Subject: Long-reach spraying robot

Hello,

We build thermal spray plant and sell it through coating-equipment dealers. Their customers coat panels and rolls too large for the arms we buy in. Please design a six-axis robot arm with a long reach that carries our 40 kW plasma torch. We expect to sell 400 a year. It is a middle-priced machine: cost matters, but a dropped part or a missed coat costs our customers more.

The arm must carry 20 kg at 3,110 mm from the waist axis to the wrist centre. The load's centre may lie 80 mm beyond the tool face and 80 mm off its axis. The tool face must take 600 N in a hard stop. Work stands all round the robot, so no direction may be closed to it. Spray passes run at up to 1 m/s. Between passes the three main axes should reach 150 degrees a second. Repeatability should be 0.2 mm. Nothing may sink when the power fails.

The tool face must follow ISO 9409-1-50-4-M6. The torch weighs 2.6 kg and has two M6 fixing holes 42 mm apart. Its six hoses, 7 to 19 mm thick, come down from the booth roof. If one snags near the wrist, it can pull sideways with 200 N.

Our floor frames have four M20 anchors on 310 by 470 mm. The base may take 650 by 650 mm of floor, plugs apart, and the whole robot with torch may weigh 650 kg. Our control cabinet supplies 200 V three-phase for six axes, 90 V DC for brakes and 5 V for encoders. Booths are full of metal dust, so we need IP54.

Dealers must reach the plugs, and whatever has to be renewed each year, with the robot bolted down.

We have machining, sheet-metal, welding, paint and assembly shops, and regular suppliers of castings, forgings, mouldings, gears, drives and electronics.

Regards,
Head of Product, spray systems

The designer's answer:

**Where the metre goes**

The load case that rules everything is the arm stretched level with 20 kg at its end. I put the shoulder 150 mm ahead of the waist axis, make the lower arm 1,150 mm long, and set the forearm 190 mm above the elbow and 1,800 mm long. The reach is 150 + 1,150 + √(1,800² + 190²) = 3,110 mm.

Two equal links of 1,480 mm would fold better. But the elbow carries four motors, and I estimate it with the forearm at 75 kg. Moving that 330 mm further out adds 75 × 9.81 × 0.33 = 243 N m at the shoulder. I take the short lower arm and accept a larger dead zone close to the robot.

With estimated masses, still to be weighed, the shoulder holds 9.81 × (127 × 0.45 + 75 × 1.3 + 25 × 2.6 + 20 × 3.16) = 2,770 N m, with the load's centre 0.2 m beyond the wrist. A cycloidal reducer rated at 3,136 N m covers that without a balancing spring. Its ratio is 129, so the 30 N m motor could give 3,870 N m before losses.

The elbow needs 9.81 × (75 × 0.15 + 25 × 1.45 + 20 × 2.01) = 860 N m. Its reducer is rated at 1,176 N m, and 12 N m × 117 gives 1,400 N m. The waist lifts nothing, but it must swing about 640 kg m² at full stretch. Its rated 1,960 N m gives 3.1 rad/s². All three reducers have their own main bearings, which carry the arm.

**Keeping weight out of the wrist**

Three wrist motors weigh 3 × 3.8 = 11.4 kg. At the wrist, some 2.85 m from the shoulder instead of 1.18 m, they would add about 190 N m and use up half the shoulder's margin. So they sit above the elbow and drive three nested shafts.

The outer drive goes through an 80:1 strain-wave reducer at the elbow and turns the whole wrist through a 55 mm aluminium tube. Inside it run a 20 mm tube for the bend and a 10 mm rod for the flange. Both turn at motor speed, so they carry little torque. Mitre gears and spur trains in the wrist's cheeks lead to reducers of 80:1 and 50:1. Two idlers in each train let its end gears stay at 29 teeth, which keeps the teeth to π × 0.029 × 5,000/60 = 7.6 m/s.

A 10 mm rod 1.5 m long would whirl at about 540 rpm. Bushes 380 mm apart raise that to about 8,400 rpm, against 5,000 in use.

The load's centre lies up to √(180² + 80²) = 197 mm from the bend axis. That makes 38.6 N m, against 44 rated. The flange axis sees 20 × 9.81 × 0.08 = 15.7 N m, against 21.

Two ball bearings 120 mm apart in the forearm's tip carry the wrist. With the tool straight ahead, 600 N at the load's centre puts 600 × 899/120 = 4.5 kN on the front one. The wrist's own weight comes on top; the static rating is about 11.9 kN. Their outer rings are shrunk 0.05 mm into the aluminium, because the housing grows away from them as it warms.

**Castings, and what the rest is made from**

At 400 a year, sand castings pay for their patterns and give me hollow shapes with bosses in place. Base, turret and lower arm are ductile iron, for stiffness. From the elbow outward the castings are aluminium A356, since weight counts there. They have 1.5 degrees of draft as a rule, and mostly 3 mm to machine off at seats.

The lower arm is a closed box with 9 mm walls. At 440 mm from the shoulder it is about 160 by 140 mm, with a section modulus near 233,000 mm³. The rated shoulder torque would stress it to 13.5 MPa. The access window lies in a side face around the neutral axis, so it costs little bending stiffness.

Fifteen M12 screws hold the arm to the shoulder reducer. At 70 kN each, friction carries 15 × 70,000 × 0.15 × 0.102 = 16,070 N m, twice the 7,840 N m peak. Their heads bear on hardened washers.

Gears are hobbed or milled from 16MnCr5 and case-hardened. Hoods and flat covers are laser-cut sheet. The torch bracket, but for the hose guide's steel stem, is milled from aluminium, because every gram there is payload. Motors, reducers, bearings and seals are bought.

**A waist that closes no direction**

A fixed stop would take its own width out of the turn. Instead, a post on the base pushes a dog that swings 30 degrees each way under the turret. The dog meets a hardened pin about 2 degrees past a half turn, on either side. Every direction is reached, and the cables still cannot wind up. At 150 degrees a second the blow carries 640 × 2.62² / 2 = 2,200 J, and this stop has no buffer, so its strength is still to be worked out.

**Two sets of lines**

The harness rises through the waist, where its way is 66 mm wide at the narrowest, and passes a cast guard to the shoulder. It then runs inside the lower arm and through the elbow's bore. It is clamped on both sides of each joint it crosses, untwisted at mid-travel. Loose fine-stranded wires take the twist.

The torch hoses can't follow it. Two of 19 mm already need 38 mm side by side, and the roll drive's bore is 29 mm and full of shafts. So they stay outside: over two posts on the forearm, in a slack loop past the wrist, and through a guide on the torch bracket. A 260 mm disc shields the wrist from the torch's heat.

**Putting it together and getting back in**

The waist reducer, its gears and the turret go onto the base first, then the shoulder drive, lower arm and elbow. The gear housing, roll shaft and forearm follow. The wrist is built on a bench with both long shafts, which slide into splines at the elbow. One spline enters 10 mm before the other, so each can be turned into mesh by hand. Harness, covers and torch come last.

The connector panel stands on the base's rear, with the cells in a box outside it. It comes 150 mm off on its leads. The cells must be changed with the power on, or the encoders lose count. That takes only the 5 V, so the cabinet needs a lockable switch that cuts the 200 V and 90 V alone.

**Check against the request**

- Load of 20 kg: met on rated torque at five axes, and to be checked at the shoulder once the larger wrist is drawn and the hoses' weight added. The shoulder has 12 % left, on estimated masses, and each kilogram that the wrist gains takes 9.81 × 2.96 = 29 N m, or 1 %.
- Tool face, 600 N: missed at the wrist when the load's centre is at its limit. There it makes 600 × 0.197 = 118 N m on the bend axis and 600 × 0.08 = 48 N m on the flange axis, over their peaks of 96 and 44, so such loads need gentler stops until both axes have larger reducers: the roll drive's size for the bend, with 178 N m peak, and the bend's present size and 80:1 ratio for the flange, with 96. The wrist grows wider and heavier. Acting on the face itself, it makes 60 N m on the bend axis. The shoulder sees about 4,050 N m of its 7,840 peak.
- Reach: met, 3,110 mm. All directions: met, by a half turn each way.
- Passes at 1 m/s: missed in one direction, and otherwise to be tested over the whole reach. The power is there for an upward sweep at full stretch, where the shoulder uses about 0.9 of 5.5 kW. Passes straight outward miss it close to full stretch, where they must slow down. Work sprayed that way would have to stand closer, by a distance to be worked out, and the buyer must be asked whether it can.
- Main axes at 150 degrees a second: missed by the shoulder at full load and stretch. There 5,500 W / 2,770 N m allows 114 degrees a second before losses. For short, light moves it is rated at 175. The waist meets it: 4,000 rpm / 120.7 is 199 degrees a second. The elbow has 2,700 W / 860 N m, or 180 degrees a second before losses, so at full load it is to be tested. The shoulder needs a stronger motor, of 2,770 × 2.62 = 7,260 W plus losses, and probably a larger amplifier.
- Repeatability of 0.2 mm: to be tested.
- Power failure: met once the brakes grip. The shoulder brake holds 72 × 129 = 9,290 N m against 2,770, the elbow's 2,800 against 860, and the wrist's at least 120 against 39. How far the arm sinks before that is to be worked out, and the cabinet must hold the motors until then.
- Tool face and torch fixing: met, by four M6 on a 50 mm circle round a 31.5 mm bore, and two M6 42 mm apart. Anchors: met, with 24 mm holes on 310 by 470 mm.
- Floor: met, 576 by 550 mm of 650 by 650 with the cell box. Mass: met, 554 kg of 650 by estimate.
- Cabinet supplies: met in voltage. Whether the cabinet can feed the stronger shoulder motor is to be checked.
- IP54: missed at one hole, and otherwise to be tested. Panel, underside and wrist covers have gaskets. But the underside's 4 mm weep hole lets in the 1 mm wire that IP5X must keep out, so it needs a drain plug with a filter. The sheet covers on the lower arm would let dust in if they bore metal to metal, so they have sponge gaskets, squeezed from 1 to 0.8 mm. Flush plugs shut the arm's three drain holes. The 3 mm gap at its cable guard is filled by a felt ring, 4 mm thick when free, and the guard's lid goes on with a bead of silicone.
- Hose pull of 200 N: missed by the flange drive. At 185 mm from its axis it makes 37 N m, over the rated 21. With the axis level, the torch's weight takes it past the 44 N m peak, so the controller must be set to stop on it. With the flange a quarter turn round, the same pull puts 200 × 0.228 = 46 N m on the bend axis, just over its rated 44. The larger reducers, with peaks of 96 and 178, cover both, the torch's weight included.
- Site access to plugs and cells: met, as they sit outside the rear panel. If tests wear out the felt ring within a year, it must be split to pass the harness.
- Price: not costed, which must be done before release.

One more limit comes from my layout and stays open. The hose guide can meet the wrist when the flange is well past a quarter turn, or when the tool is bent up well past straight ahead, so spray paths must keep out of those zones. A crash there could tear a hose, so the controller must block them whenever the torch is mounted, lit or not. Their edges are still to be mapped, with the hoses on. If the buyer's paths need them, the guide must move.

The model that follows doesn't have the larger wrist reducers, the stronger shoulder motor or the weep hole's filter yet. All hold up its release, as do the proof of the waist stop's strength, the costing, the map of those zones and the cabinet's lockable switch.

design.py (build123d, millimetres) builds the pieces and their assembly, and ends with product, the parts list, where each made piece names the folder of its shop programs. Its other words: bodies: what moves as one, the first standing still; joins: how the copies of a body hold; joints: a tree, each at 0 in the pose drawn; stops: copies that meet at the end of a range; couples: gears, screws, belts and cables; followers: pushed along until they touch; cables: drawn only; order: each copy with the way it comes from, and how far; show: about six seconds of the product at work; stands: false if it is held, hung or bolted down; mounted: what a wall, door or bench holds; pushed: stays until it is moved on; yearly: how many are made in a year; spec: the ratings, loads, sizes and flows of such a product; drives: what moves each axis; tools: tool points with their payload; harnesses: wires and cables with their ends, holds and runs, cut to length. Part 1 of 5:

FILE: design.py
"""Long-reach six-axis arm, 20 kg at 3110 mm, with a plasma spray torch."""

import math
from collections import defaultdict
from contextlib import contextmanager
from dataclasses import dataclass, replace
from functools import cache, partial

from build123d import *


# ================================================================ kinds of size

WAYS = {"+X": (1, 0, 0), "-X": (-1, 0, 0), "+Y": (0, 1, 0), "-Y": (0, -1, 0), "+Z": (0, 0, 1), "-Z": (0, 0, -1)}
FLIP = Rot(180, 0, 0)
MIDDLE = ((0, 0),)
UPRIGHT = (Align.CENTER, Align.CENTER, Align.MIN)
PITCH = {3: 0.5, 4: 0.7, 5: 0.8, 6: 1, 8: 1.25, 10: 1.5, 12: 1.75, 16: 1.5, 20: 2.5}  # M16 is the fine thread of sockets and unions
CLEARANCE = {3: 3.4, 4: 4.5, 5: 5.5, 6: 6.6, 8: 9, 10: 11, 12: 13.5}
HEAD = {3: 5.5, 4: 7, 5: 8.5, 6: 10, 8: 13, 10: 16, 12: 18}
COUNTERBORE = {3: 6.5, 4: 8, 5: 10, 6: 11, 8: 15, 10: 18, 12: 20}
HEX_KEY = {3: 2.5, 4: 3, 5: 4, 6: 5, 8: 6, 10: 8, 12: 10}
BUTTON = {4: (7.6, 2.2, 2.5), 5: (9.5, 2.75, 3), 6: (10.5, 3.3, 4)}  # across, high, key
DRILL_POINT = 140
DRAFT = 1.5
STOCK = 3  # left on cast faces for machining
EDGE_BREAK = 0.3  # on the open edges of a casting's machined faces, which are drawn square
SPIGOT_PLAY, REDUCER_PLAY = 0.04, 0.14
SEAT_GRIP, HUB_GRIP = 0.02, 0.01  # on a bearing's outer ring in a housing, and in a ground gear
RING_GRIP = {26: 0.024, 37: 0.028}  # N6, by the bore: where the fit alone keeps a bearing's outer ring in its gear
DOWEL_GRIP = 0.03  # the hole that holds a hardened dowel is reamed so much under size
DIAMOND_LAND, DIAMOND_FLANK, DIAMOND_PLAY = 2, 30, 0.01  # a diamond dowel's g6 head: its two lands, the slope of the flats beside them, and its play
DIAMOND_SHANK = {6: 5, 8: 6, 12: 10}  # by the head's size; it is pressed in up to the head
PRESSURE_ANGLE = 20
CORD = 2  # of all O-rings
SEAL_WASHER, HARD_WASHER = (8.7, 14, 1), (13, 19, 2)  # bore, outside, thick
SLIDE_PLAY = 0.02  # off a journal that slides into its bearing or hub
WAVE_GAP, WAVE_SET = 2, 1  # the room for a wave washer, and how far it is squeezed
CIRCLIPS = {10: (9.6, 1.1, 1, 14), 20: (19, 1.3, 1.2, 23.4), 65: (62, 2.65, 2.5, 71)}  # DIN 471: the groove across and wide, the clip thick and across


def at(x=0, y=0, z=0, up="+Z", across=None):
    """A place whose own z points along up."""
    return Plane((x, y, z), WAYS[across or ("+Y" if up[1] == "X" else "+X")], WAYS[up]).location


def polar(radius, angle, centre=(0, 0)):
    return centre[0] + radius * math.cos(math.radians(angle)), centre[1] + radius * math.sin(math.radians(angle))


def ring(diameter, count, first=0):
    return tuple(polar(diameter / 2, first + 360 * k / count) for k in range(count))


def grid(xs, ys):
    return tuple((x, y) for x in xs for y in ys)


@dataclass(frozen=True)
class Round:
    """A turned form. outside and inside are steps (diameter, up to z) from start; outer edges are chamfered.

    funnels are lead-in cones (bore, mouth, length) at the +z ends of those bores.
    """
    outside: tuple
    inside: tuple = ()
    start: float = 0
    edge: float = 0.5
    funnels: tuple = ()

    @property
    def end(self):
        return self.outside[-1][1]

    def line(self, steps, out):
        points, low = [], self.start
        for k, (d, high) in enumerate(steps):
            drops = [out * (d - steps[j][0]) if 0 <= j < len(steps) else d for j in (k - 1, k + 1)]
            a, b = (min(self.edge, drop / 4, (high - low) / 4) if d and drop > 1 else 0 for drop in drops)
            mouth, b = next((funnel[1:] for funnel in self.funnels if out < 0 and funnel[0] == d), (d - 2 * out * b, b))
            points += [(d - 2 * out * a, low)] * bool(a) + [(d, low + a), (d, high - b)] + [(mouth, high)] * bool(b)
            low = high
        return points

    @property
    def section(self):
        return self.line(self.outside, 1) + self.line(self.inside or ((0, self.end),), -1)[::-1]


@dataclass(frozen=True)
class Teeth:
    """Involute spur teeth from low to high; one tooth points along +x."""
    module: float
    count: int
    low: float
    high: float

    @property
    def pitch(self):
        return self.module * self.count

    @property
    def tip(self):
        return self.pitch + 2 * self.module

    @property
    def backlash(self):
        return 0.05 * self.module


@dataclass(frozen=True)
class Holes:
    """Drilled, tapped or reamed holes under place; sink is a counterbore (diameter, height) above it."""
    place: Location
    spots: tuple
    d: float
    depth: float
    kind: str = "drilled"
    sink: tuple = ()

    @property
    def drill(self):
        """Diameter and full depth of the drill."""
        if self.kind == "tapped":
            return self.d - PITCH[self.d], self.depth + 2 * PITCH[self.d]
        return (round(self.d) - (0.2 if self.d <= 13 else 0.25), self.depth + 1) if self.kind == "reamed" else (self.d, self.depth)


@dataclass(frozen=True)
class Seat:
    """A bore under place with a lead-in; cored is the hole that is there before it is cut."""
    place: Location
    d: float
    depth: float
    cored: float = 0
    lead: float = 0.5


@dataclass(frozen=True)
class Facing:
    """A machined face, open at both ends of its length; where its -x end is shut by a wall, corner is the radius there."""
    place: Location
    length: float
    width: float
    stock: float = STOCK
    corner: float = 0


@dataclass(frozen=True)
class Groove:
    """A groove under place that squeezes an O-ring of that bore by a fifth."""
    place: Location
    bore: float

    @property
    def sizes(self):
        """Inner and outer diameter, and depth."""
        return self.bore - 0.6, self.bore + 2 * CORD + 0.6, 0.8 * CORD


@dataclass(frozen=True)
class Channel:
    """A groove for an O-ring along the band round these circles."""
    place: Location
    circles: tuple
    width, depth = CORD + 0.6, 0.8 * CORD


@dataclass(frozen=True)
class Undercut:
    """A circlip's groove under place, in the wall of a bore."""
    place: Location
    bore: float
    d: float
    width: float


@dataclass(frozen=True)
class Pocket:
    place: Location
    length: float
    width: float
    radius: float
    depth: float


@dataclass(frozen=True)
class Key:
    """A parallel key after DIN 6885 on the +x side of a shaft, with its middle at z."""
    shaft: float
    width: float
    height: float
    length: float
    seat: float
    z: float

    @property
    def place(self):
        return at(self.shaft / 2 - self.seat, 0, self.z, "+X", "+Z")

    @property
    def slot(self):
        return Pocket(self.place * Pos(Z=self.seat), self.length, self.width, self.width / 2, self.seat)

    @property
    def reach(self):
        return self.shaft / 2 - self.seat + self.height + 0.2


@dataclass(frozen=True)
class Bolts:
    """A bolted joint. The heads bear on place, sunk by sink; the thread begins grip under them."""
    place: Location
    spots: tuple
    size: int
    length: float
    grip: float
    sink: float = 0
    head: str = "ISO4762"
    through: float = 0  # the wall, where the thread goes right through it

    @property
    def clear(self):
        return Holes(self.place, self.spots, CLEARANCE[self.size], self.grip + 0.5, sink=(COUNTERBORE[self.size], self.sink) if self.sink else ())

    @property
    def threads(self):
        return Holes(self.place * Pos(Z=-self.grip), self.spots, self.size, (self.through or self.length - self.grip) + 2 * PITCH[self.size], "tapped")


@dataclass(frozen=True)
class Motor:
    """An AC servo motor: flange face at z = 0, shaft along +z, sockets on the +x side."""
    name: str
    rating: str
    square: float
    pilot: float
    circle: float
    bolt: tuple
    flange: float
    shaft_end: float
    key: Key
    draw: int
    washer: tuple
    lengths: tuple  # to the ends of stator, brake and encoder
    plug: str
    brake: float
    kg: float

    def bolts(self, place):
        return Bolts(place * at(z=-self.flange, up="-Z"), ring(self.circle, 4, 45), *self.bolt, self.flange)

    @property
    def groove(self):
        return Groove(Location(), round(self.pilot) + 3)

    def socket(self, which):
        """The mouth of the power (0) or encoder (1) socket."""
        return at(self.square / 2 + 10, (13, -13)[which], (-self.lengths[0] + 22, -self.lengths[2] + 14)[which], "+X")


@dataclass(frozen=True)
class Cycloid:
    """A two-stage cycloidal reducer: the carrier's mounting face at z = 0, the motor's side toward +z."""
    name: str
    rating: str
    carrier: Round
    case: Round
    flange: float
    planet: Teeth
    sun: Teeth
    pins: int
    seals: tuple  # bores of the O-rings in the case's face, in the carrier's, and under a cable pipe's flange
    grams: tuple  # carrier, case, each crank
    centre: str = ""  # the centre gear's bearing, built into a hollow unit

    @property
    def ratio(self):
        return 1 + self.pins * self.planet.count / self.sun.count

    @property
    def cranks(self):
        return ring(self.sun.pitch + self.planet.pitch, 3)

    @property
    def grooves(self):
        return [Groove(place, bore) for place, bore in zip((Pos(Z=self.flange), FLIP, Pos(Z=self.carrier.inside[0][1]) * FLIP), self.seals)]


def clip_groove(shaft, z, way=1):
    """The steps of a shaft up to and through the groove for a circlip that lies on that side of z."""
    root, width = CIRCLIPS[shaft][:2]
    return (shaft, min(z, z + way * width)), (root, max(z, z + way * width))


def within(frame, *features):
    """Features of the product, as the piece that stands at frame has them."""
    return [replace(feature, place=frame.inverse() * feature.place) for feature in features]


# ================================================================ axes

SHOULDER_AHEAD, SHOULDER_HEIGHT = 150, 565
LOWER_ARM, ELBOW_RISE, FOREARM, FLANGE_REACH = 1150, 190, 1800, 100
WAIST_POSE, SHOULDER_POSE, BEND_POSE = 76, -60, -90
BASE = Rot(Z=-WAIST_POSE)  # x to the base's rear
SHOULDER = Pos(-SHOULDER_AHEAD, 0, SHOULDER_HEIGHT)
ARM = SHOULDER * Rot(Y=-90 - SHOULDER_POSE)  # x up the lower arm
ELBOW = Pos((ARM * Pos(X=LOWER_ARM)).position)
FORE = ELBOW * at(z=ELBOW_RISE, up="-X", across="-Y")  # z toward the wrist, y up
WRIST = ELBOW * Pos(-FOREARM, 0, ELBOW_RISE)
TOOL = WRIST * FLIP  # z out of the flange
LEFT, RIGHT = WRIST * at(up="-Y"), WRIST * at(up="+Y")  # z out of the wrist's two sides

# ================================================================ bought drives

SHAFT_SHOULDER = 5
MAIN_MOTOR = Motor("Main motor", "5.5 kW 4000 rpm, 30 Nm at 34 A", square=174, pilot=114.3, circle=200, bolt=(12, 35), flange=16, shaft_end=60,
                   key=Key(32, 10, 8, 32, 5, 27), draw=12, washer=(37, 7), lengths=(160, 205, 250), plug="M40 6", brake=72, kg=29)
ELBOW_MOTOR = Motor("Elbow motor", "2.7 kW 4000 rpm, 12 Nm at 14 A", square=130, pilot=110, circle=145, bolt=(8, 25), flange=12, shaft_end=45,
                    key=Key(24, 8, 7, 28, 4, 24), draw=10, washer=(30, 6), lengths=(140, 180, 220), plug="M23 6", brake=24, kg=14)
WRIST_MOTOR = Motor("Wrist motor", "0.75 kW 5000 rpm, 2 Nm at 4 A", square=80, pilot=70, circle=90, bolt=(6, 16), flange=8, shaft_end=30,
                    key=Key(14, 5, 5, 18, 3, 17), draw=5, washer=(18, 3), lengths=(92, 120, 148), plug="M17 6", brake=2.4, kg=3.8)
J1_REDUCER = Cycloid("J1 reducer", "size 200C hollow, 1960 Nm",
                     carrier=Round(((260 - REDUCER_PLAY, 20), (272, 60), (260 - REDUCER_PLAY, 78)), ((116, 6), (82, 64), (110, 65), (120, 78))),
                     case=Round(((336, 55), (345, 95), (284 - REDUCER_PLAY, 104)), ((260.1, 19.95), (272.1, 60.05), (260.1, 79), (245, 104)), start=8, edge=1),
                     flange=95, planet=Teeth(2.5, 26, 81, 93), sun=Teeth(2.5, 43, 80, 95), pins=56, seals=(292, 150, 86),
                     grams=(30000, 24400, 450), centre="6819")
J2_REDUCER = Cycloid("J2 reducer", "size 320E, 125 long, 3136 Nm",
                     carrier=Round(((245 - REDUCER_PLAY, 22), (258, 100), (245 - REDUCER_PLAY, 125)), ((56, 125),)),
                     case=Round(((282, 28), (326, 48), (284 - REDUCER_PLAY, 110)), ((245.1, 21.95), (258.1, 100.05), (245.1, 110)), start=8, edge=1),
                     flange=48, planet=Teeth(1.5, 64, 4, 18), sun=Teeth(1.5, 20, 2, 20), pins=40, seals=(285, 232),
                     grams=(28000, 13300, 1000))
J3_REDUCER = Cycloid("J3 reducer", "size 120C hollow, 1176 Nm",
                     carrier=Round(((190 - REDUCER_PLAY, 16), (200, 44), (190 - REDUCER_PLAY, 58)), ((92, 6), (62, 47), (87, 48), (95, 58))),
                     case=Round(((258, 48), (214 - REDUCER_PLAY, 60)), ((190.1, 15.95), (200.1, 44.05), (190.1, 60)), start=8, edge=1),
                     flange=48, planet=Teeth(1.75, 33, 61, 71), sun=Teeth(1.75, 48, 60, 73), pins=52, seals=(218, 110, 65),
                     grams=(11400, 7100, 300), centre="6815")
CRANK_D, CRANK_LENGTH = 18, 40
# Grease goes in on one side of each of these reducers and out on the other; its way past cranks and pins is drawn as one bore
GREASE_WAY = 6.75
BEARINGS = {"6819": (95, 120, 13), "6815": (75, 95, 10), "6814": (70, 90, 10), "6813": (65, 85, 10), "6808": (40, 52, 7), "6007": (35, 62, 14),
            "6905": (25, 42, 9), "6805": (25, 37, 7), "16004": (20, 42, 8), "6204": (20, 47, 14), "6903": (17, 30, 7), "6901": (12, 24, 6), "6000": (10, 26, 8)}
BEARING_KINDS = {"6813": "-RS C4", "6814": " C4", "6805": " C3", "6000": " C4"}  # more play, for their tight seats; the first is sealed toward the dry forearm
# The wave washers that preload these bearings: bore, thickness, nested turns, waves, newtons as fitted
WAVE_WASHERS = {"6819": (108, 0.8, 1, 8, 780), "6815": (85, 0.8, 1, 7, 770), "6813": (78, 0.8, 1, 6, 370), "6903": (23, 0.4, 2, 3, 200)}
BORE_LIMIT = 0.01  # the grip of a shaft's k5 seat is drawn on the bearing's bore
J4_RATIO, J5_RATIO, J6_RATIO = 80, 80, 50

# ================================================================ J1 and the base

BASE_FRONT, BASE_REAR, BASE_HALF, FOOT = -235, 300, 275, 28
BASE_SEAT, BASE_DECK, BASE_DRUM, BASE_WALL, BASE_ROOF = 180, 172, 186, 15, 150
BEAM_FRONT, BEAM_RIDGE, BEAM_TOP, BEAM_EAVES = 165, 205, 195, 135
PANEL_FACE, PANEL_HEIGHT = 295, 66
ANCHORS, ANCHOR_D = grid((-195, 115), (-235, 235)), 24  # for M20 anchors
EYE_THREAD, EYE_BOSS, EYE_BOSS_HEIGHT = (20, 33), 25, 54  # four bosses, tapped for the hoist's eyebolts
EYES = [Pos(x, way * y, z) for x, y, z in ((-140, 188, 50), (197, 225, BEAM_TOP)) for way in (-1, 1)]
J1 = BASE * Pos(Z=BASE_SEAT)
J1_WHEEL, J1_PINION = Teeth(2.5, 90, 116, 138), Teeth(2.5, 26, 55, 79)
WHEEL_GRIP = 0.08
# A centre gear slides into its reducer's own bearing while it is turned into mesh with the crank gears; a wave washer holds it on its shoulder
J1_CENTRE_GEAR = Round(((95 - SLIDE_PLAY, 78), (99, 80), (J1_REDUCER.sun.tip, 95), (99, 112), (108, 116), (102 + WHEEL_GRIP, 141), (95.01, 154)), ((84, 154),), start=65)
J1_WHEEL_BLANK, J1_WHEEL_KEY = Round(((J1_WHEEL.tip, J1_WHEEL.high),), ((102, J1_WHEEL.high),), start=J1_WHEEL.low), Key(102, 6, 4, 20, 2, 128)
J1_PINION_BLANK = Round(((52, 55), (J1_PINION.tip, 79)), ((32, 61), (42, 79)), start=SHAFT_SHOULDER)
J1_PIPE = Round(((116 - SPIGOT_PLAY, 6), (80, 176)), ((70, 150), (72, 155), (73.4, 160), (72, 176)), edge=1)
PIPE_BUSH = Round(((72.8, 159.6), (71.9, J1_PIPE.end), (80, J1_PIPE.end + 3)), ((66, J1_PIPE.end + 3),), start=J1_PIPE.end - 20, edge=1)
J1_SEAL, J1_SEAL_AT = (80, 100, 10), 160
J1_MOTOR_ANGLE = 55
J1_MOTOR = Rot(Z=J1_MOTOR_ANGLE) * at((J1_WHEEL.pitch + J1_PINION.pitch) / 2, 0, BASE_SEAT + J1_WHEEL.low - 1 + J1_PINION.high, "-Z", "+X")
J1_CARRIER_BOLTS = Bolts(J1 * at(z=-28, up="-Z"), tuple(polar(104, a + b) for a in (60, 180, 300) for b in (-27, -9, 9, 27)), 12, 45, grip=28, sink=4)
J1_GREASE_ANGLE, J1_GREASE_RADIUS, J1_GREASE_DROP = 106, 117, 20  # from the drum's side to the carrier's port
J1_PORT = J1 * Pos(*polar(J1_GREASE_RADIUS, J1_GREASE_ANGLE))
J1_PORT_SEAL = Groove(J1_PORT, 10)
J1_CARRIER_PORT = Holes(J1_PORT * FLIP, MIDDLE, GREASE_WAY, J1_REDUCER.carrier.end + 1)
BASE_PLUG = Holes(Rot(Z=J1_GREASE_ANGLE) * at(BASE_DRUM - 4, 0, BASE_SEAT - J1_GREASE_DROP, "+X"), MIDDLE, 8, 13, "tapped")
BASE_SLANTED = [Holes(BASE_PLUG.place, MIDDLE, GREASE_WAY, BASE_DRUM - 4 - J1_GREASE_RADIUS), BASE_PLUG]
J1_PIPE_SCREWS = Bolts(J1 * FLIP, ring(100, 4, 45), 5, 16, grip=6)
GASKET, GASKET_GAP = 1, 0.8
BASE_FLOOR, HATCH, HATCH_PLATE, HATCH_REBATE = 16, 298, 336, 6  # a gasketed plate shuts the base from below
HATCH_PLACE = BASE * at(z=HATCH_REBATE - GASKET_GAP, up="-Z")
SHEET, HOOD_SHEET, BEND_R, BEND_RELIEF = 2, 3, 3, 9
WEEP_HOLE = Holes(HATCH_PLACE * Pos(Z=SHEET), ((10 - HATCH / 2, 0),), 4, SHEET + 1)  # lets condensed water out, by a channel under the foot
HATCH_SCREWS = Bolts(HATCH_PLACE * Pos(Z=SHEET), ring(318, 12, 15), 5, 10, grip=SHEET + GASKET_GAP, head="ISO7380")

# A post on the base swings a dog under the turret's lug against one of two pins, so that the waist stops 2 degrees past a half turn each way
DOG_ANGLE, DOG_RADIUS, DOG_SWING, DOG_LENGTH, DOG_WIDTH, DOG_THICK = 4, 262, 30, 75, 22, 24.5
DOG_SCREW, DOG_PIN, DOG_PIN_AT, DOG_PIN_OUT = (12, 25, 10, 16), (16, 32), 72, 12  # shoulder and thread, each across and long; across, long
STOP_POST_RADIUS, STOP_POST_D, STOP_POST_DEPTH = 194, 36, 42
STOP_POST = Round(((STOP_POST_D + 0.04, 67),), start=-STOP_POST_DEPTH, edge=1)
STOP_POST_PLACE = BASE * Rot(Z=DOG_ANGLE) * Pos(STOP_POST_RADIUS, 0, BEAM_TOP)

# The connector panel and all that it carries
PANEL = BASE * at(PANEL_FACE + GASKET_GAP, 0, PANEL_HEIGHT, "+X")
PANEL_SIZE, PANEL_THICK, PANEL_WINDOW = (450, 110), 5, (410, 76)
PANEL_SCREWS = Bolts(PANEL * Pos(Z=PANEL_THICK), grid((-215, -72, 72, 215), (-46, 46)), 5, 12, grip=PANEL_THICK + GASKET_GAP)
POWER_SOCKET, POWER_SOCKET_LENGTH = Pos(-85, 0), 140  # bulkhead housing size 24B
SIGNAL_SOCKET, SIGNAL_SOCKET_LENGTH = Pos(172, 0) * Rot(Z=90), 80  # size 6B
SOCKET_WIDTH, INSERT_BACK, MODULE = 43, 14, 14.6
# Socket, place along it, length, contacts along and across, their amps and largest wire, kind
INSERTS = {"Power": ("Power", MODULE, 4 * MODULE, (4, 3), 40, 10, "four 3-pole modules"),
           "Brake": ("Power", -2 * MODULE, 2 * MODULE, (4, 6), 10, 2.5, "two 12-pole modules"),
           "Signal": ("Signal", 0, 34, (4, 6), 10, 2.5, "one 24-pole insert")}
TOOL_INLET, AIR_INLET, EARTH_STUD = (-172, 18), (-192, -14), (-166, -22)
SOCKET_THREAD, SOCKET_HOLE, SOCKET_BACK = 16, 16.5, 16
BASE_EARTHS = [BASE * Rot(Z=angle) * at(126, 0, BASE_ROOF + 2, "-Z", "-Y") for angle in (-4, 14)]
BATTERY, BATTERY_SIZE, BATTERY_SOCKET = Pos(60, 0), (146, 72, 40), (62, 0)
BATTERY_SCREWS = Bolts(PANEL * BATTERY * FLIP, grid((-55, 30), (0,)), 4, 12, grip=PANEL_THICK)
BOARD_SIZE, BOARD_THICK, BOARD_HOLES, BOARD_HOLE, STANDOFF = (124, 62), 1.6, grid((-57, 0, 57), (-26, 26)), 3.2, 12
BOARD = PANEL * at(45, 0, PANEL_THICK - STANDOFF, "-Z")
ENCODER_NETS = {f"J{k}": ("+5VE", "0V", "VBAT", "0V", f"SD{k}+", f"SD{k}-", "SCREEN") for k in range(1, 7)}
SIGNAL_NETS = ("+5V", "0V", *(net for nets in ENCODER_NETS.values() for net in nets[4:]))
BOARD_SCREWS = Bolts(BOARD * Pos(Z=BOARD_THICK), BOARD_HOLES, 3, 6, grip=BOARD_THICK)
POWER_SCREWS, SIGNAL_SCREWS = (Bolts(PANEL * place * Pos(Z=PANEL_THICK + 4), grid((5 - length / 2, length / 2 - 5), (-16, 16)), 4, 8, grip=4, through=PANEL_THICK)
                               for place, length in ((POWER_SOCKET, POWER_SOCKET_LENGTH), (SIGNAL_SOCKET, SIGNAL_SOCKET_LENGTH)))
PANEL_CUTS = within(PANEL, POWER_SCREWS.threads, SIGNAL_SCREWS.threads, BATTERY_SCREWS.clear,
                    Holes(BOARD * at(z=-STANDOFF, up="-Z"), BOARD_HOLES, 4.2, PANEL_THICK + 1),
                    Holes(PANEL * Pos(Z=PANEL_THICK), (EARTH_STUD,), 5, PANEL_THICK + 2, "tapped"))
CLIP_ARM = 28  # from a cable clip's screw to the bundle's middle
BASE_CLIP = BASE * at(112, -68, BASE_ROOF + 2, "-Z", "+Y")
BASE_PIN_HOLES = Holes(at(z=FOOT), grid((-130, 50), (-255, 255)), 6, FOOT + 5)  # to pin it to its floor plate
BASE_CUTS = [Facing(at((BASE_FRONT + BASE_REAR) / 2, up="-Z"), 550, 570, 4),
             Facing(at(z=BASE_SEAT + 5, across="+Y"), 305, 305, BEAM_TOP - BASE_SEAT - 5),
             Seat(at(z=BASE_SEAT + 5), 260, 5, cored=124, lead=1),
             Seat(at(z=BEAM_TOP + 2), J1_REDUCER.case.outside[0][0] + 8, BEAM_TOP - BASE_SEAT - 3, cored=326, lead=0),  # clears the turning case
             Pocket(at((BASE_FRONT - HATCH / 2) / 2 - 5, up="-Z"), 96, 14, 7, 3),
             *(Holes(place * Pos(Z=-2), MIDDLE, *EYE_THREAD, "tapped", (44, 4)) for place in EYES),
             Holes(at(up="-Z"), ANCHORS, ANCHOR_D, FOOT + 1), Holes(at(z=FOOT + 1), ANCHORS, 44, 3),
             Facing(at(PANEL_FACE, 0, 72, "+X"), 560, 156, 6),
             Pocket(at(PANEL_FACE, 0, PANEL_HEIGHT, "+X"), *PANEL_WINDOW, 12, 20),
             *within(BASE, J1_CARRIER_BOLTS.clear, PANEL_SCREWS.threads, Holes(BASE_CLIP, MIDDLE, 6, 12, "tapped", (20, 4)),
                     *(Holes(place, MIDDLE, 5, 10, "tapped", (36, 4)) for place in BASE_EARTHS), HATCH_SCREWS.threads,
                     Seat(STOP_POST_PLACE, STOP_POST_D, STOP_POST_DEPTH), J1_PORT_SEAL, Holes(J1_PORT, MIDDLE, GREASE_WAY, J1_GREASE_DROP + 4)),
             Seat(at(up="-Z"), HATCH_PLATE + 2, HATCH_REBATE, cored=HATCH - 6, lead=0)]

# ================================================================ turret and J2

TURRET_FOOT = BASE_SEAT + J1_REDUCER.flange
PLATE_R, PLATE_TOP, DRUM_R, DRUM_TOP = 215, 297, 178, 355
DRUM_RIBS = (-152, -116, -26, 136)
PLATE_LUG, PLATE_LUG_AT = (98, 50), (228, -13)  # the front one carries the waist's stop dog, the rear one is tapped for a stop that narrows the range
RING_R, WALL_FACE, WALL_BACK = 180, -20, 10
# The reducer lies in a bowl behind the ring, and three ribs run from the deck into the bowl
BOWL_R, BOWL_STEP, BOWL_FLOOR, HOOD_SEAT = 159, 43, 59, 75
NECK_RIBS, NECK_RIB_THICK, NECK_RIB_BACK = (-172, -122, -72), 22, 78
J2 = ARM * at(y=-68, up="+Y")
J2_MOTOR = SHOULDER * at(y=90, up="-Y", across="-Z")
J2_PINION = Teeth(1.5, 20, 138, 156)
J2_INPUT_GEAR = Round(((50, 72), (36, 112), (25, J2_PINION.low), (J2_PINION.tip, J2_PINION.high)), ((32, 48), (40, 56), (32, 61), (13.5, J2_PINION.high)), start=SHAFT_SHOULDER)
TURRET_BOLTS = Bolts(at(z=DRUM_TOP - 12), tuple(polar(158, a) for a in (100, 114, 128, 200, *range(217, 362, 18))), 12, 90, grip=DRUM_TOP - 12 - TURRET_FOOT, sink=24)
J2_CASE_BOLTS = Bolts(SHOULDER * at(y=WALL_FACE - 20, up="-Y"), ring(305, 16, 11.25), 12, 35, grip=20)
J2_CARRIER_BOLTS = Bolts(J2 * at(z=-18, up="-Z"), tuple(polar(102, a + b) for a in (60, 180, 300) for b in (-24, -12, 0, 12, 24)), 12, 40, grip=18, sink=4)
# Three shaped O-rings keep the grease bath from these bolts, so that their heads bear on hard steel
J2_CARRIER_SEALS = [Channel(J2 * Rot(Z=turn), tuple((x, y, 9.4) for x, y in J2_CARRIER_BOLTS.spots[:5])) for turn in (0, 120, 240)]
J2_DOWEL = J2 * Rot(Z=60) * Pos(X=70)
J2_DOWEL_HOLES = [Holes(J2_DOWEL, MIDDLE, DIAMOND_SHANK[12] - DOWEL_GRIP, 13, "reamed"), Holes(J2_DOWEL * FLIP, MIDDLE, 12.02, 13, "reamed")]  # in the arm and in the carrier
BUFFER_ANGLE, BUFFER_RADIUS, BUFFER_SIZE = 164, 255, (44, 14)
BUFFER = SHOULDER * Rot(Y=-BUFFER_ANGLE) * at(-BUFFER_SIZE[1], -62, BUFFER_RADIUS, "+X")
REAR_STOP = at(70, -100, DRUM_TOP - 2)  # the buffer for the shoulder's rear end stands on a post behind the guard
BUFFER_POST = Round(((20.04, 0), (BUFFER_SIZE[0], 78)), start=-18)
BUFFER_POST_CUTS = [Holes(at(z=BUFFER_POST.end), MIDDLE, 8, 14, "tapped")]
DOG = Rot(Z=180 + DOG_ANGLE) * at(DOG_RADIUS, 0, TURRET_FOOT, "-Z", "-X")  # x toward the waist's axis
DOG_PINS = tuple(polar((DOG_WIDTH + DOG_PIN[0]) / 2, way * (DOG_SWING + 90), polar(DOG_PIN_AT, way * DOG_SWING)) for way in (-1, 1))
DOG_EYE = Holes(at(z=DOG_THICK), MIDDLE, DOG_SCREW[0] + 0.1, DOG_THICK + 1)
NECK_R, NECK_TOP, GROMMET_SEAT, GROMMET_SIZE = 50, 380, (90, 361, 376), (94, 16)  # a slit sponge grommet shuts the waist's pipe
GROMMET_HOLES = {"turret": 114, "deck": -66}  # ways from the axis
GROMMET_CIRCLE, GROMMET_HOLE, BUNDLE, TRUNK = 32, 16, 17, 23  # the last two are the clips for one sleeved bundle, and for the whole harness
CABLE_GROMMET, CABLE_SEAT = 52, (49, 15)  # two smaller ones shut the guard's spout and the elbow's pipe
HOOD_HALF, HOOD_LENGTH, HOOD_DROP, HOOD_TAB = 102, 181, 45, (26, -45, 45)
SHOULDER_HOOD = SHOULDER * at(y=HOOD_SEAT, up="+Y", across="-X")  # y up
HOOD_SCREWS = Bolts(SHOULDER_HOOD * Pos(Z=HOOD_SHEET), grid((-HOOD_HALF - 16, HOOD_HALF + 16), (-32, 32)), 6, 10, grip=HOOD_SHEET)
GUARD_SLOPE, GUARD_SEAM, GUARD_PAD, GUARD_PAD_TOP = 46, -277, -205, 366
GUARD = SHOULDER * Rot(Y=GUARD_SLOPE) * at(y=GUARD_SEAM, up="-Y")  # x down the guard, z outward
GUARD_HALF, GUARD_LENGTH, GUARD_DEPTH, GUARD_NECK, GUARD_WALL, LID_HEIGHT = 53, 345, 28, 84, 6, 27
GUARD_BOLTS = Bolts(GUARD * Pos(Z=-26), ((312, 14), (312, -14)), 8, 60, grip=GUARD_PAD - GUARD_SEAM - 26, sink=5)
LID_SCREWS = Bolts(GUARD * Pos(Z=4), ((-43, 0), (150, 43), (150, -43), (331, 39), (331, -39)), 5, 16, grip=4, sink=LID_HEIGHT)
GUARD_CLIP = GUARD * at(128, -28, -26, across="+Y")
SPOUT, SPOUT_R, SPOUT_BORE, SPOUT_END = Pos(240, 0, -32), 32, 47, 43  # the harness comes in here
LINER_PLACE, LINER_STEP = GUARD * Pos(X=3), -78  # lines the guard's neck and the arm's sleeve
LINER_BARB = (70.9, -GUARD_NECK - 0.4)  # across, and up to its shoulder, which snaps out behind the guard's neck
LINER = Round((LINER_BARB, (69.9, LINER_STEP), (71.9, -19)), ((64, -19),), start=-105, edge=1)
TURRET_CLIPS = [Rot(Z=DRUM_RIBS[-1]) * at(182, 0, DRUM_TOP - 7, across="-Y"), Rot(Z=-86) * at(115, -CLIP_ARM, DRUM_TOP - 2, across="+Y")]
TURRET_PLUGS = (Rot(Z=-24) * at(112, 0, DRUM_TOP - 2), SHOULDER_HOOD * Pos(Y=118))  # the grease outlets of J1 and J2
TURRET_PIN_HOLES = Holes(at(z=PLATE_TOP), tuple(polar(202, a) for a in (-130, -10, 122)), 6, PLATE_TOP - TURRET_FOOT + 5)  # for the mastering fixture
TURRET_CUTS = [Facing(at(0, 18, TURRET_FOOT, "-Z"), 570, 490, 4), Holes(at(*PLATE_LUG_AT, TURRET_FOOT, "-Z"), ((24, 0),), 12, 19, "tapped"),
               Seat(at(z=TURRET_FOOT, up="-Z"), 284, 10, cored=250, lead=1),
               Seat(at(z=BASE_SEAT + 142, up="-Z"), 120, J1_CENTRE_GEAR.end + WAVE_GAP - 142, cored=84, lead=1),
               Holes(DOG, MIDDLE, DOG_SCREW[2], DOG_SCREW[3] + 3, "tapped"), Holes(DOG, DOG_PINS, DOG_PIN[0] - DOWEL_GRIP, PLATE_TOP - TURRET_FOOT + 1, "reamed"),
               Seat(at(z=BASE_SEAT + 156, up="-Z"), J1_SEAL[1], J1_SEAL_AT + J1_SEAL[2] - 156, cored=84, lead=1),
               Facing(J1_MOTOR * FLIP * Rot(Z=90), 190, 180), Seat(J1_MOTOR * FLIP, MAIN_MOTOR.pilot, 5, cored=78), MAIN_MOTOR.bolts(J1_MOTOR).threads,
               TURRET_BOLTS.clear, Holes(REAR_STOP, MIDDLE, 20, 20, "reamed", (46, 4)), *(Holes(place, MIDDLE, 6, 12, "tapped", (20, 9)) for place in TURRET_CLIPS),
               Facing(SHOULDER * at(y=WALL_FACE, up="-Y"), 410, 366),
               Seat(SHOULDER * at(y=WALL_FACE, up="-Y"), 284, BOWL_STEP - WALL_FACE, cored=236, lead=0.3), J2_CASE_BOLTS.threads,
               Seat(SHOULDER * at(y=BOWL_STEP, up="-Y"), 252, BOWL_FLOOR - BOWL_STEP, cored=96, lead=0),
               Facing(at(70, GUARD_PAD, 339, "-Y"), 90, 72), GUARD_BOLTS.threads,
               Facing(J2_MOTOR * FLIP, 190, 190), Seat(J2_MOTOR * FLIP, MAIN_MOTOR.pilot, 5, cored=96), MAIN_MOTOR.bolts(J2_MOTOR).threads,
               *(Facing(SHOULDER_HOOD * Rot(Z=a) * Pos(Y=129), 260, 64) for a in (0, 90, 180, 270)), HOOD_SCREWS.threads,
               *(Holes(place, MIDDLE, 8, 13, "tapped", (15, 5)) for place in TURRET_PLUGS),
               *(Holes(place, MIDDLE, GREASE_WAY, depth) for place, depth in zip(TURRET_PLUGS, (34, 22)))]
TURRET_SLANTED = [Holes(BUFFER, MIDDLE, 8, 14, "tapped")]
GUARD_CUTS = [Facing(at(145), 410, 120), Facing(at(312, 0, GUARD_SEAM - GUARD_PAD, "-Z", "+Y"), 70, 64),
              *within(GUARD, GUARD_BOLTS.clear, LID_SCREWS.threads, Holes(GUARD_CLIP * Pos(Z=7), MIDDLE, 6, 14, "tapped", (20, 4)),
                      Seat(LINER_PLACE * Pos(Z=GUARD_WALL - GUARD_DEPTH), 72, GUARD_WALL - GUARD_DEPTH - LINER_STEP, cored=60),
                      Seat(LINER_PLACE * Pos(Z=LINER_STEP), 70, GUARD_NECK + LINER_STEP + 1, cored=60, lead=0))]
LID_CUTS = [Facing(at(145, up="-Z"), 410, 120), *within(GUARD, LID_SCREWS.clear)]

# ================================================================ lower arm

HUB_R, HUB_FACE, HUB_FLOOR, HUB_RIM, ARM_PARTING = 153, -63, -88, -108, -146
ARM_OUTSIDE, ARM_WALL, ARM_EDGE, BOSS_R, BOSS_FACE = -240, 9, 10, 124, -130
SLEEVE_END, COVER_FACE = -190, -242
ARM_ROWS = ((140, -70, 78), (230, -70, 79), (320, -82, 80), (440, -100, 80), (650, -120, 80), (850, -130, 80),  # along, inner face, half width
            (930, -132, 81), (990, -134, 91), (1045, -135, 108), (1100, -135, 119), (1150, -135, 121))
ARM_WINDOW, ARM_COVER, ARM_COVER_AT, BOSS_WINDOW = (124, 100), (176, 146), 210, 194
ARM_LUG = ((190, 60, 6), (305, 60, 6), (290, 105, 20), (266, 133, 6), (190, 95, 6))
SHOULDER_RANGE, OVERRUN, ARM_LUG_TOP, REAR_LUG_TOP = (-90, 135), 2, -42, -77  # the buffers of shoulder and elbow meet their lugs so far beyond the range
ARM_PAD, HUB_NUB = (604, 679, -90, -70, 5), (150, 122, 12)
HUB_POCKET = ((84, 74, 29), (5, 30, 106), (-34, 113, 15), (-6, 69, 12), (0, 0, -56), (48, 55, 10))
FLANK_POCKET = ((139, 97, 13), (212, 89, 5))
ARM_DRAINS = ((192, -67, 40), (192, -67, -40), (258, -73, 34))  # the fixture's bolts pass these too, before flush plugs shut them
ARM_COVER_PLACE, BOSS_COVER_PLACE = (ARM * at(x, COVER_FACE - GASKET_GAP, up="-Y") for x in (ARM_COVER_AT, LOWER_ARM))
ARM_COVER_SCREWS = Bolts(ARM_COVER_PLACE * Pos(Z=SHEET), grid((-72, 74), (-54, 54)) + grid((44,), (-63, 63)) + ((78, 0),), 6, 10, grip=SHEET + GASKET_GAP, head="ISO7380")
BOSS_COVER_SCREWS = Bolts(BOSS_COVER_PLACE * Pos(Z=SHEET), ring(220, 8, 12), 6, 10, grip=SHEET + GASKET_GAP, head="ISO7380")
BOSS_PLUG, BOSS_PLUG_D = (56, -58), 16
BOSS_SCREWS = Bolts(ARM * at(LOWER_ARM - 97, ARM_OUTSIDE + 1.5, up="-Y"), grid((0,), (-98, 98)), 6, 10, grip=0, head="ISO7380")  # blank two threads for a hose bracket
ARM_EARTH = ARM * at(172, -77, 18, "-Y")
UPPER_CLIP, UPPER_CLIP_RISE = ARM * at(880, -144, -CLIP_ARM, "-Y", "+Z"), 35  # on a pad inside the beam, screwed from outside
UPPER_CLIP_SCREW = Bolts(UPPER_CLIP * at(z=-11, up="-Z"), MIDDLE, 6, 20, grip=11, sink=5)
J3_TURN = 28  # the carrier is turned so that its grease port lies behind the cover's grommet
J3 = ARM * at(LOWER_ARM, BOSS_FACE - 5, up="+Y") * Rot(Z=J3_TURN)
ARM_PLUGS = [ARM * at(-73, HUB_FLOOR + 2, -36, "-Y"), ARM * at(LOWER_ARM + BOSS_PLUG[0], BOSS_FACE - 21, BOSS_PLUG[1], "-Y")]  # the grease inlets of J2 and J3
J3_PORT = ARM * at(LOWER_ARM + BOSS_PLUG[0], BOSS_FACE - 5, BOSS_PLUG[1], "+Y")
J3_PORT_SEAL = Groove(J3_PORT, J1_PORT_SEAL.bore)
J3_CARRIER_PORT = Holes(J3_PORT * FLIP, MIDDLE, GREASE_WAY, J3_REDUCER.carrier.end + 1)
J3_CARRIER_BOLTS = Bolts(J3 * at(z=-16, up="-Z"), tuple(polar(77, a + b) for a in (60, 180, 300) for b in (-27, -9, 9, 27)), 10, 30, grip=16, sink=4)
J3_DOWEL, J3_CARRIER_DOWEL = (Holes(J3 * at(z=-20, up="-Z"), (polar(77, 0),), d, 28, "reamed") for d in (DIAMOND_SHANK[6] - DOWEL_GRIP, 6))
J3_PIPE_SCREWS = Bolts(J3 * FLIP, ring(78, 4, 45), 5, 16, grip=6)
ARM_DRAIN_PLUGS = [Holes(at(*drain, "+Y"), MIDDLE, 8, 14, "tapped", (12, 5)) for drain in ARM_DRAINS]
ARM_DRAIN_HOLES = [*ARM_DRAIN_PLUGS,
                   *within(ARM, Holes(BOSS_SCREWS.place * at(z=-106, up="-Z"), BOSS_SCREWS.spots, 8, 76),  # the fixture's bolts at the elbow's end
                           Holes(BOSS_SCREWS.place * Pos(Z=2), BOSS_SCREWS.spots, 4.8, 36))]
ARM_CUTS = [Facing(at(10, HUB_FACE, up="+Y", across="+Z"), 320, 344), Seat(at(y=HUB_FACE, up="+Y"), 245, 5, lead=1),
            Seat(at(y=HUB_FACE - 5, up="+Y"), 36, 12, lead=0),
            Facing(at(LOWER_ARM, BOSS_FACE, up="+Y", across="+Z"), 260, 256), Seat(at(LOWER_ARM, BOSS_FACE, up="+Y"), 190, 5, cored=96, lead=1),
            Facing(at(ARM_COVER_AT, COVER_FACE, up="-Y"), 200, 180), Facing(at(LOWER_ARM, COVER_FACE, up="-Y"), 260, 256),
            *within(ARM, J2_CARRIER_BOLTS.clear, J3_CARRIER_BOLTS.clear, ARM_COVER_SCREWS.threads, BOSS_COVER_SCREWS.threads,
                    *J2_CARRIER_SEALS, J2_DOWEL_HOLES[0], replace(BOSS_SCREWS.threads, sink=(11, 4)), UPPER_CLIP_SCREW.clear,
                    Holes(ARM_EARTH, MIDDLE, 5, 8.5, "tapped", (36, 4)), J3_PORT_SEAL, *(Holes(place, MIDDLE, 8, 21, "tapped", (15, 4)) for place in ARM_PLUGS),
                    Holes(ARM * at(y=ARM_PARTING + 2, up="-Y"), (polar(138, 120), polar(138, -120)), 10, 16, "tapped", (18, 4)),
                    Holes((ARM_CLIP := ARM * at(250, -79, -28, "-Y", "+Z")), MIDDLE, 6, 10, "tapped", (20, 6)))]

# ================================================================ elbow casing and J3

CASING_FACE, CASING_R, CASING_BACK = -87, 131, -3
MOTOR_WALL, GEAR_FACE, WALL_TOP, WALL_FAR = 100, 118, 322, 122  # the first two ahead of J3
SIDE_WALL, SIDE_WALL_THICK = ((-112, 60, 5), (84, 60, 5), (84, 240, 20), (18, 318, 20), (-112, 318, 5)), 11  # ties the motor wall to the drum
OUTLET_FACE, OUTLET_LOW, OUTLET_HIGH, OUTLET_FAR = -165, -47, 74, 156
OUTLET_WALL = 8  # behind the socket and the union, whose tails stand free of it
J3_WHEEL, J3_PINION = Teeth(1.75, 89, 89, 105), Teeth(1.75, 28, 43, 61)
J3_CENTRE_GEAR = Round(((75 - SLIDE_PLAY, 58), (79, 60), (J3_REDUCER.sun.tip, 73), (79, 86), (85, 89), (80 + WHEEL_GRIP, 108), (75.01, 118)), ((64, 118),), start=48)
J3_WHEEL_BLANK, J3_WHEEL_KEY = Round(((J3_WHEEL.tip, J3_WHEEL.high),), ((80, J3_WHEEL.high),), start=J3_WHEEL.low), Key(80, 6, 4, 14, 2, 98)
J3_PINION_BLANK = Round(((40, 43), (J3_PINION.tip, 61)), ((24, 46), (33, 61)), start=SHAFT_SHOULDER)
J3_PIPE = Round(((92 - SPIGOT_PLAY, 6), (60, 134)), ((53, 8), (54.4, 13), (53, 16), (52, 118), (53, 121), (54.4, 126), (53, 134)), edge=1)
ELBOW_BUSH = Round(((53.8, -8.4), (52.9, 0), (60, 11.5)), ((45, -CABLE_SEAT[1] / 2), (CABLE_SEAT[0], CABLE_SEAT[1] / 2), (45, 11.5)), start=-12, edge=1)
J3_SEAL, J3_SEAL_AT = (60, 75, 8), 123
J3_CASE = ELBOW * at(y=BOSS_FACE - 5, up="+Y")
J3_MOTOR_ANGLE = 20
J3_MOTOR = J3_CASE * Rot(Z=J3_MOTOR_ANGLE) * at((J3_WHEEL.pitch + J3_PINION.pitch) / 2, 0, J3_WHEEL.low - 1 + J3_PINION.high, "-Z", "-Y")
J3_CASE_BOLTS = Bolts(J3_CASE * at(z=19, up="-Z"), ring(236, 12, 5), 10, 50, grip=29, sink=12)
WRIST_TEETH = Teeth(1.5, 44, 0, 10)  # a pinion passes its motor's pilot bore, so that the two come out as one
WRIST_MOTOR_SPOTS = {axis: polar(WRIST_TEETH.pitch, angle) for axis, angle in (("J4", 66), ("J5", 147), ("J6", 225))}  # round the forearm's axis
WRIST_MOTORS = {axis: FORE * at(*WRIST_MOTOR_SPOTS[axis], MOTOR_WALL, across=side) for axis, side in (("J4", "-Y"), ("J5", "-X"), ("J6", "-X"))}
GEARBOX_FRONT, NOSE_D, COLLAR, COLLAR_D = 196, 166, 340, 178
GEARBOX_OUTLINE = ((85, -100, 30), (85, 130, 30), (-122, 130, 30), (-122, -100, 30))
GEAR_CHAMBER = ((30, 68, 44), (-56, 50, 44), (-60, -44, 44), (40, -38, 34))
GEARBOX_BOLTS = Bolts(FORE * Pos(Z=180), ((68, 112), (47, -87), (-103, 112), (-103, -82)), 10, 80, grip=180 - GEAR_FACE, sink=30, through=GEAR_FACE - MOTOR_WALL)
GEARBOX_DOWELS = ((-30, 116), (20, -89))  # a round one locates the gear housing, a diamond one clocks it
GEARBOX_SEAL = Channel(FORE * Pos(Z=GEAR_FACE), tuple((x, y, r + 4) for x, y, r in GEAR_CHAMBER))  # the two castings meet metal to metal
STOP_BLOCK, STOP_SIZE, STOP_BUFFER = ELBOW * at(y=CASING_FACE, up="-Y") * Rot(Z=143) * Pos(X=156), (40, 76, 35), (28, 10)
STOP_BOLTS = Bolts(STOP_BLOCK * Pos(Z=24), grid((0,), (-25, 25)), 10, 50, grip=24, sink=12)
STOP_DOWELS, STOP_DOWEL = grid((-12,), (-13, 13)), (10, 50)  # they take the blow in shear
STOP_ENDS = [at(11, side * STOP_SIZE[1] / 2, 16, up) for side, up in ((1, "+Y"), (-1, "-Y"))]
ELBOW_RANGE, STOP_LUG_TOP = (-24, 270), -96
STOP_CUTS = [*within(STOP_BLOCK, STOP_BOLTS.clear), *(Holes(place, MIDDLE, 8, 13, "tapped") for place in STOP_ENDS),
             Holes(FLIP, STOP_DOWELS, STOP_DOWEL[0] + 0.02, STOP_DOWEL[1] / 2 + 1, "reamed")]
OUTLET = ELBOW * at(OUTLET_FACE, up="-X", across="-Y")  # y up

OUTLET_PLATE, OUTLET_PLATE_SIZE = OUTLET * Pos(-94, 12), (122, 108)  # blanks a window for further sockets
OUTLET_SCREWS = Bolts(OUTLET_PLATE * Pos(Z=SHEET), grid((-52, 52), (-45, 45)), 6, 10, grip=SHEET)
TOOL_OUTLET = OUTLET * Pos(-14, 30)
AIR_OUTLET = OUTLET * Pos(36, -3)
SPARE_PORT = Bolts(OUTLET, ((70, -14),), 12, 12, grip=0)  # a second air port, blanked and without its hose
WRIST_HOOD = ELBOW * at(y=CASING_FACE, up="-Y")
WRIST_HOOD_TOP, WRIST_HOOD_RIDGE, WRIST_HOOD_REAR, WRIST_HOOD_LOW, WRIST_HOOD_SLOPE, WRIST_HOOD_FLAP = 328, 22, 88, 133, 50, 96
WRIST_HOOD_SCREWS = Bolts(WRIST_HOOD * Pos(Z=HOOD_SHEET), grid((-109,), (155, 280)), 6, 10, grip=HOOD_SHEET, head="ISO7380")
ROOF_SPACER = 8
ROOF_SCREW = Bolts(ELBOW * at(-109, 70, WRIST_HOOD_TOP), MIDDLE, 6, 20, grip=HOOD_SHEET + ROOF_SPACER, head="ISO7380")
CASING_CLIP = ELBOW * at(-MOTOR_WALL, 110, 54, "+X", "-Z")
CASING_PLUG = ELBOW * at(-20, CASING_BACK - 2, -85, "+Y")  # the grease outlet of J3
CASING_CUTS = [Facing(at(5, CASING_FACE, 0, "-Y"), 380, 280), Facing(at(-24, CASING_FACE, 220, "-Y", "+Z"), 220, 232),
               Facing(at(-GEAR_FACE, 18, 208, "-X"), 220, 240, 7), Facing(at(-MOTOR_WALL, 30, 236, "+X"), 196, 184, 7, corner=25),
               Facing(at(-MOTOR_WALL, 66, 126, "+X"), 122, 100, 7, corner=25),
               Facing(at(-MOTOR_WALL, 76, 96, "+X", "+Z"), 112, 104, 7), Facing(at(OUTLET_FACE, 34, 14, "-X"), 250, 130, 6),
               *within(ELBOW, Seat(J3_CASE * at(z=48, up="-Z"), 214, 13, cored=204, lead=1), J3_CASE_BOLTS.threads,
                       Seat(J3_CASE * at(z=109, up="-Z"), 95, J3_CENTRE_GEAR.end + WAVE_GAP - 109, cored=62),
                       Holes(STOP_BLOCK, STOP_DOWELS, STOP_DOWEL[0] - DOWEL_GRIP, STOP_DOWEL[1] / 2 + 1, "reamed"), GEARBOX_SEAL,
                       Seat(ELBOW * at(y=CASING_BACK + 20, up="+Y"), 80, 20, cored=50, lead=0), Seat(ELBOW * at(y=CASING_BACK, up="+Y"), J3_SEAL[1], 9, cored=62, lead=1),
                       Facing(J3_MOTOR * FLIP, 150, 150), Seat(J3_MOTOR * FLIP, ELBOW_MOTOR.pilot, 5, cored=56), ELBOW_MOTOR.bolts(J3_MOTOR).threads,
                       *(Seat(place * FLIP, WRIST_MOTOR.pilot, 19) for place in WRIST_MOTORS.values()),
                       *(WRIST_MOTOR.bolts(place).threads for place in WRIST_MOTORS.values()), Seat(FORE * Pos(Z=GEAR_FACE), 30, 7 + WAVE_GAP),
                       *(Holes(FORE * Pos(Z=GEAR_FACE), (pin,), d, 10, "reamed") for pin, d in zip(GEARBOX_DOWELS, (8, DIAMOND_SHANK[8] - DOWEL_GRIP))),
                       GEARBOX_BOLTS.threads, STOP_BOLTS.threads, WRIST_HOOD_SCREWS.threads,
                       Pocket(OUTLET_PLATE, 84, 60, 12, 22), OUTLET_SCREWS.threads, SPARE_PORT.threads,
                       *(Holes(place, MIDDLE, SOCKET_THREAD, OUTLET_WALL + 4, "tapped") for place in (TOOL_OUTLET, AIR_OUTLET)),
                       Holes(CASING_CLIP, MIDDLE, 6, 11, "tapped"), replace(ROOF_SCREW.threads, sink=(15, 5)),
                       Holes(CASING_PLUG, MIDDLE, 8, 24, "tapped", (15, 4)))]
GEARBOX_PLUGS = [at(82, 0, 150, "+X"), at(-45, 127, 150, "+Y")]
COLLAR_PILOT, COLLAR_SEAL = 110, Groove(at(z=COLLAR), 115)
WHEEL_SEAT, J4_SEAT = 228, 316  # the shoulders for the J4 wheel's bearing and for the J4 reducer
# A lip seal on each of the three wheels keeps the gear chamber's oil bath from the dry forearm: size, place
WHEEL_SEALS = {"J4": ((35, 55, 8), WHEEL_SEAT + 1), "J5": ((25, 35, 7), 202), "J6": ((17, 28, 7), 154)}
SEAL_SEATS = {axis: (outside, z + width) for axis, ((_, outside, width), z) in WHEEL_SEALS.items()}
GEARBOX_CUTS = [Facing(at(-18, 15, GEAR_FACE, "-Z"), 225, 245), Facing(at(z=COLLAR), 185, 185),
                Seat(at(z=COLLAR), COLLAR_PILOT, COLLAR - J4_SEAT, cored=80), COLLAR_SEAL, Seat(at(z=184, up="-Z"), 62, WHEEL_SEAT - 184, cored=45),
                Seat(at(z=WHEEL_SEAT, up="-Z"), SEAL_SEATS["J4"][0], SEAL_SEATS["J4"][1] - WHEEL_SEAT, cored=45),
                Holes(at(z=GEAR_FACE, up="-Z"), tuple((x, -y) for x, y in GEARBOX_DOWELS), 8, 11, "reamed"),
                *(Holes(place, MIDDLE, 8, 13, "tapped", (15, 4)) for place in GEARBOX_PLUGS), *(Holes(place, MIDDLE, GREASE_WAY, 36) for place in GEARBOX_PLUGS)]

# ================================================================ forearm and J4

TUBE_D, TUBE_BORE, TIP, TIP_D = 102, 80, 1234, 104
TIP_SKIRT = (100.6, 6)  # covers the heads of the wrist tube's bolts
COLLAR_BOLTS = Bolts(FORE * Pos(Z=COLLAR + 25), ring(136, 4, 45), 12, 45, grip=25)
COLLAR_POCKETS = [Pocket(Rot(Z=angle) * at(78, 0, COLLAR + 58, "+X", "+Z"), 66, 28, 4.5, 22) for angle in (45, 135, 225, 315)]
COLLAR_SCREWS = Bolts(FORE * Pos(Z=COLLAR + 12), ring(166, 12), 6, 25, grip=12)
FOREARM_SKIN = ((155, COLLAR + 12), (155, COLLAR + 19), (154, 370), (126, 398), (112, 425), (105, 455), (TUBE_D, 540), (TUBE_D, 1130), (TIP_D, 1170), (TIP_D, TIP))
FOREARM_COLLAR = [(COLLAR_PILOT - 1, COLLAR - 4), (COLLAR_PILOT - REDUCER_PLAY, COLLAR - 3.5), (COLLAR_PILOT - REDUCER_PLAY, COLLAR), (COLLAR_D, COLLAR), (COLLAR_D, COLLAR + 12)]
# Their inner rings are pressed on the spindle, against shoulders and a circlip; a spacer and a wave washer push the outer rings apart.
# The spindle goes in with the tip warmed to 100 C, so that the seats still grip at 75 C; two half rings push the seal home behind it
REAR_BEARING, FRONT_BEARING, ROLL_WIDTH, ROLL_SEAL, SHRINK_GRIP = 1076, 1196, BEARINGS["6813"][2], (75, 90, 10), 0.05
FOREARM_BORES = Round(((TIP_D, TIP),), ((94, 372), (TUBE_BORE, REAR_BEARING - 0.5), (85 - SHRINK_GRIP, REAR_BEARING + 14),
                                        (87, FRONT_BEARING - 0.5), (90 - SHRINK_GRIP, TIP - TIP_SKIRT[1]), (TIP_SKIRT[0], TIP)), start=COLLAR - 4)
BEARING_SPACER = Round(((84.7, REAR_BEARING + 17), (86.7, FRONT_BEARING)), ((78, FRONT_BEARING - 3), (84, FRONT_BEARING)), start=REAR_BEARING + ROLL_WIDTH + WAVE_GAP, edge=0.3)
ROLL_PLUG = at(56, 0, 1212, "+X")
POSTS, POST_PAD, POST_SIDE, POST_WALL, POST_HEIGHT = (490, 1000), 58, 50, 3, 97
POST_PLACES = [FORE * at(0, POST_PAD, z, "+Y") for z in POSTS]  # x across the forearm
YOKE_GAP, YOKE_THICK, YOKE_HEIGHT, YOKE_BOLT, YOKE_SLOT = 60, 4, 93, 79, 26  # the roller can be set so much lower
POST_BOLTS = [Bolts(place * Pos(Z=POST_HEIGHT + YOKE_THICK), ((0, -17), (0, 17)), 6, 110, grip=POST_HEIGHT + YOKE_THICK) for place in POST_PLACES]
YOKE_CUTS = [Holes(at(z=YOKE_THICK), POST_BOLTS[0].spots, CLEARANCE[6], YOKE_THICK + 1),
             *(Pocket(at(way * (YOKE_GAP / 2 + YOKE_THICK), 0, YOKE_BOLT - YOKE_SLOT / 2, up, "+Z"), YOKE_SLOT + CLEARANCE[8], CLEARANCE[8], CLEARANCE[8] / 2, YOKE_THICK + 0.5)
               for way, up in ((1, "+X"), (-1, "-X")))]
ROLLER = Round(((16, YOKE_GAP),), ((8.5, YOKE_GAP),), edge=0)
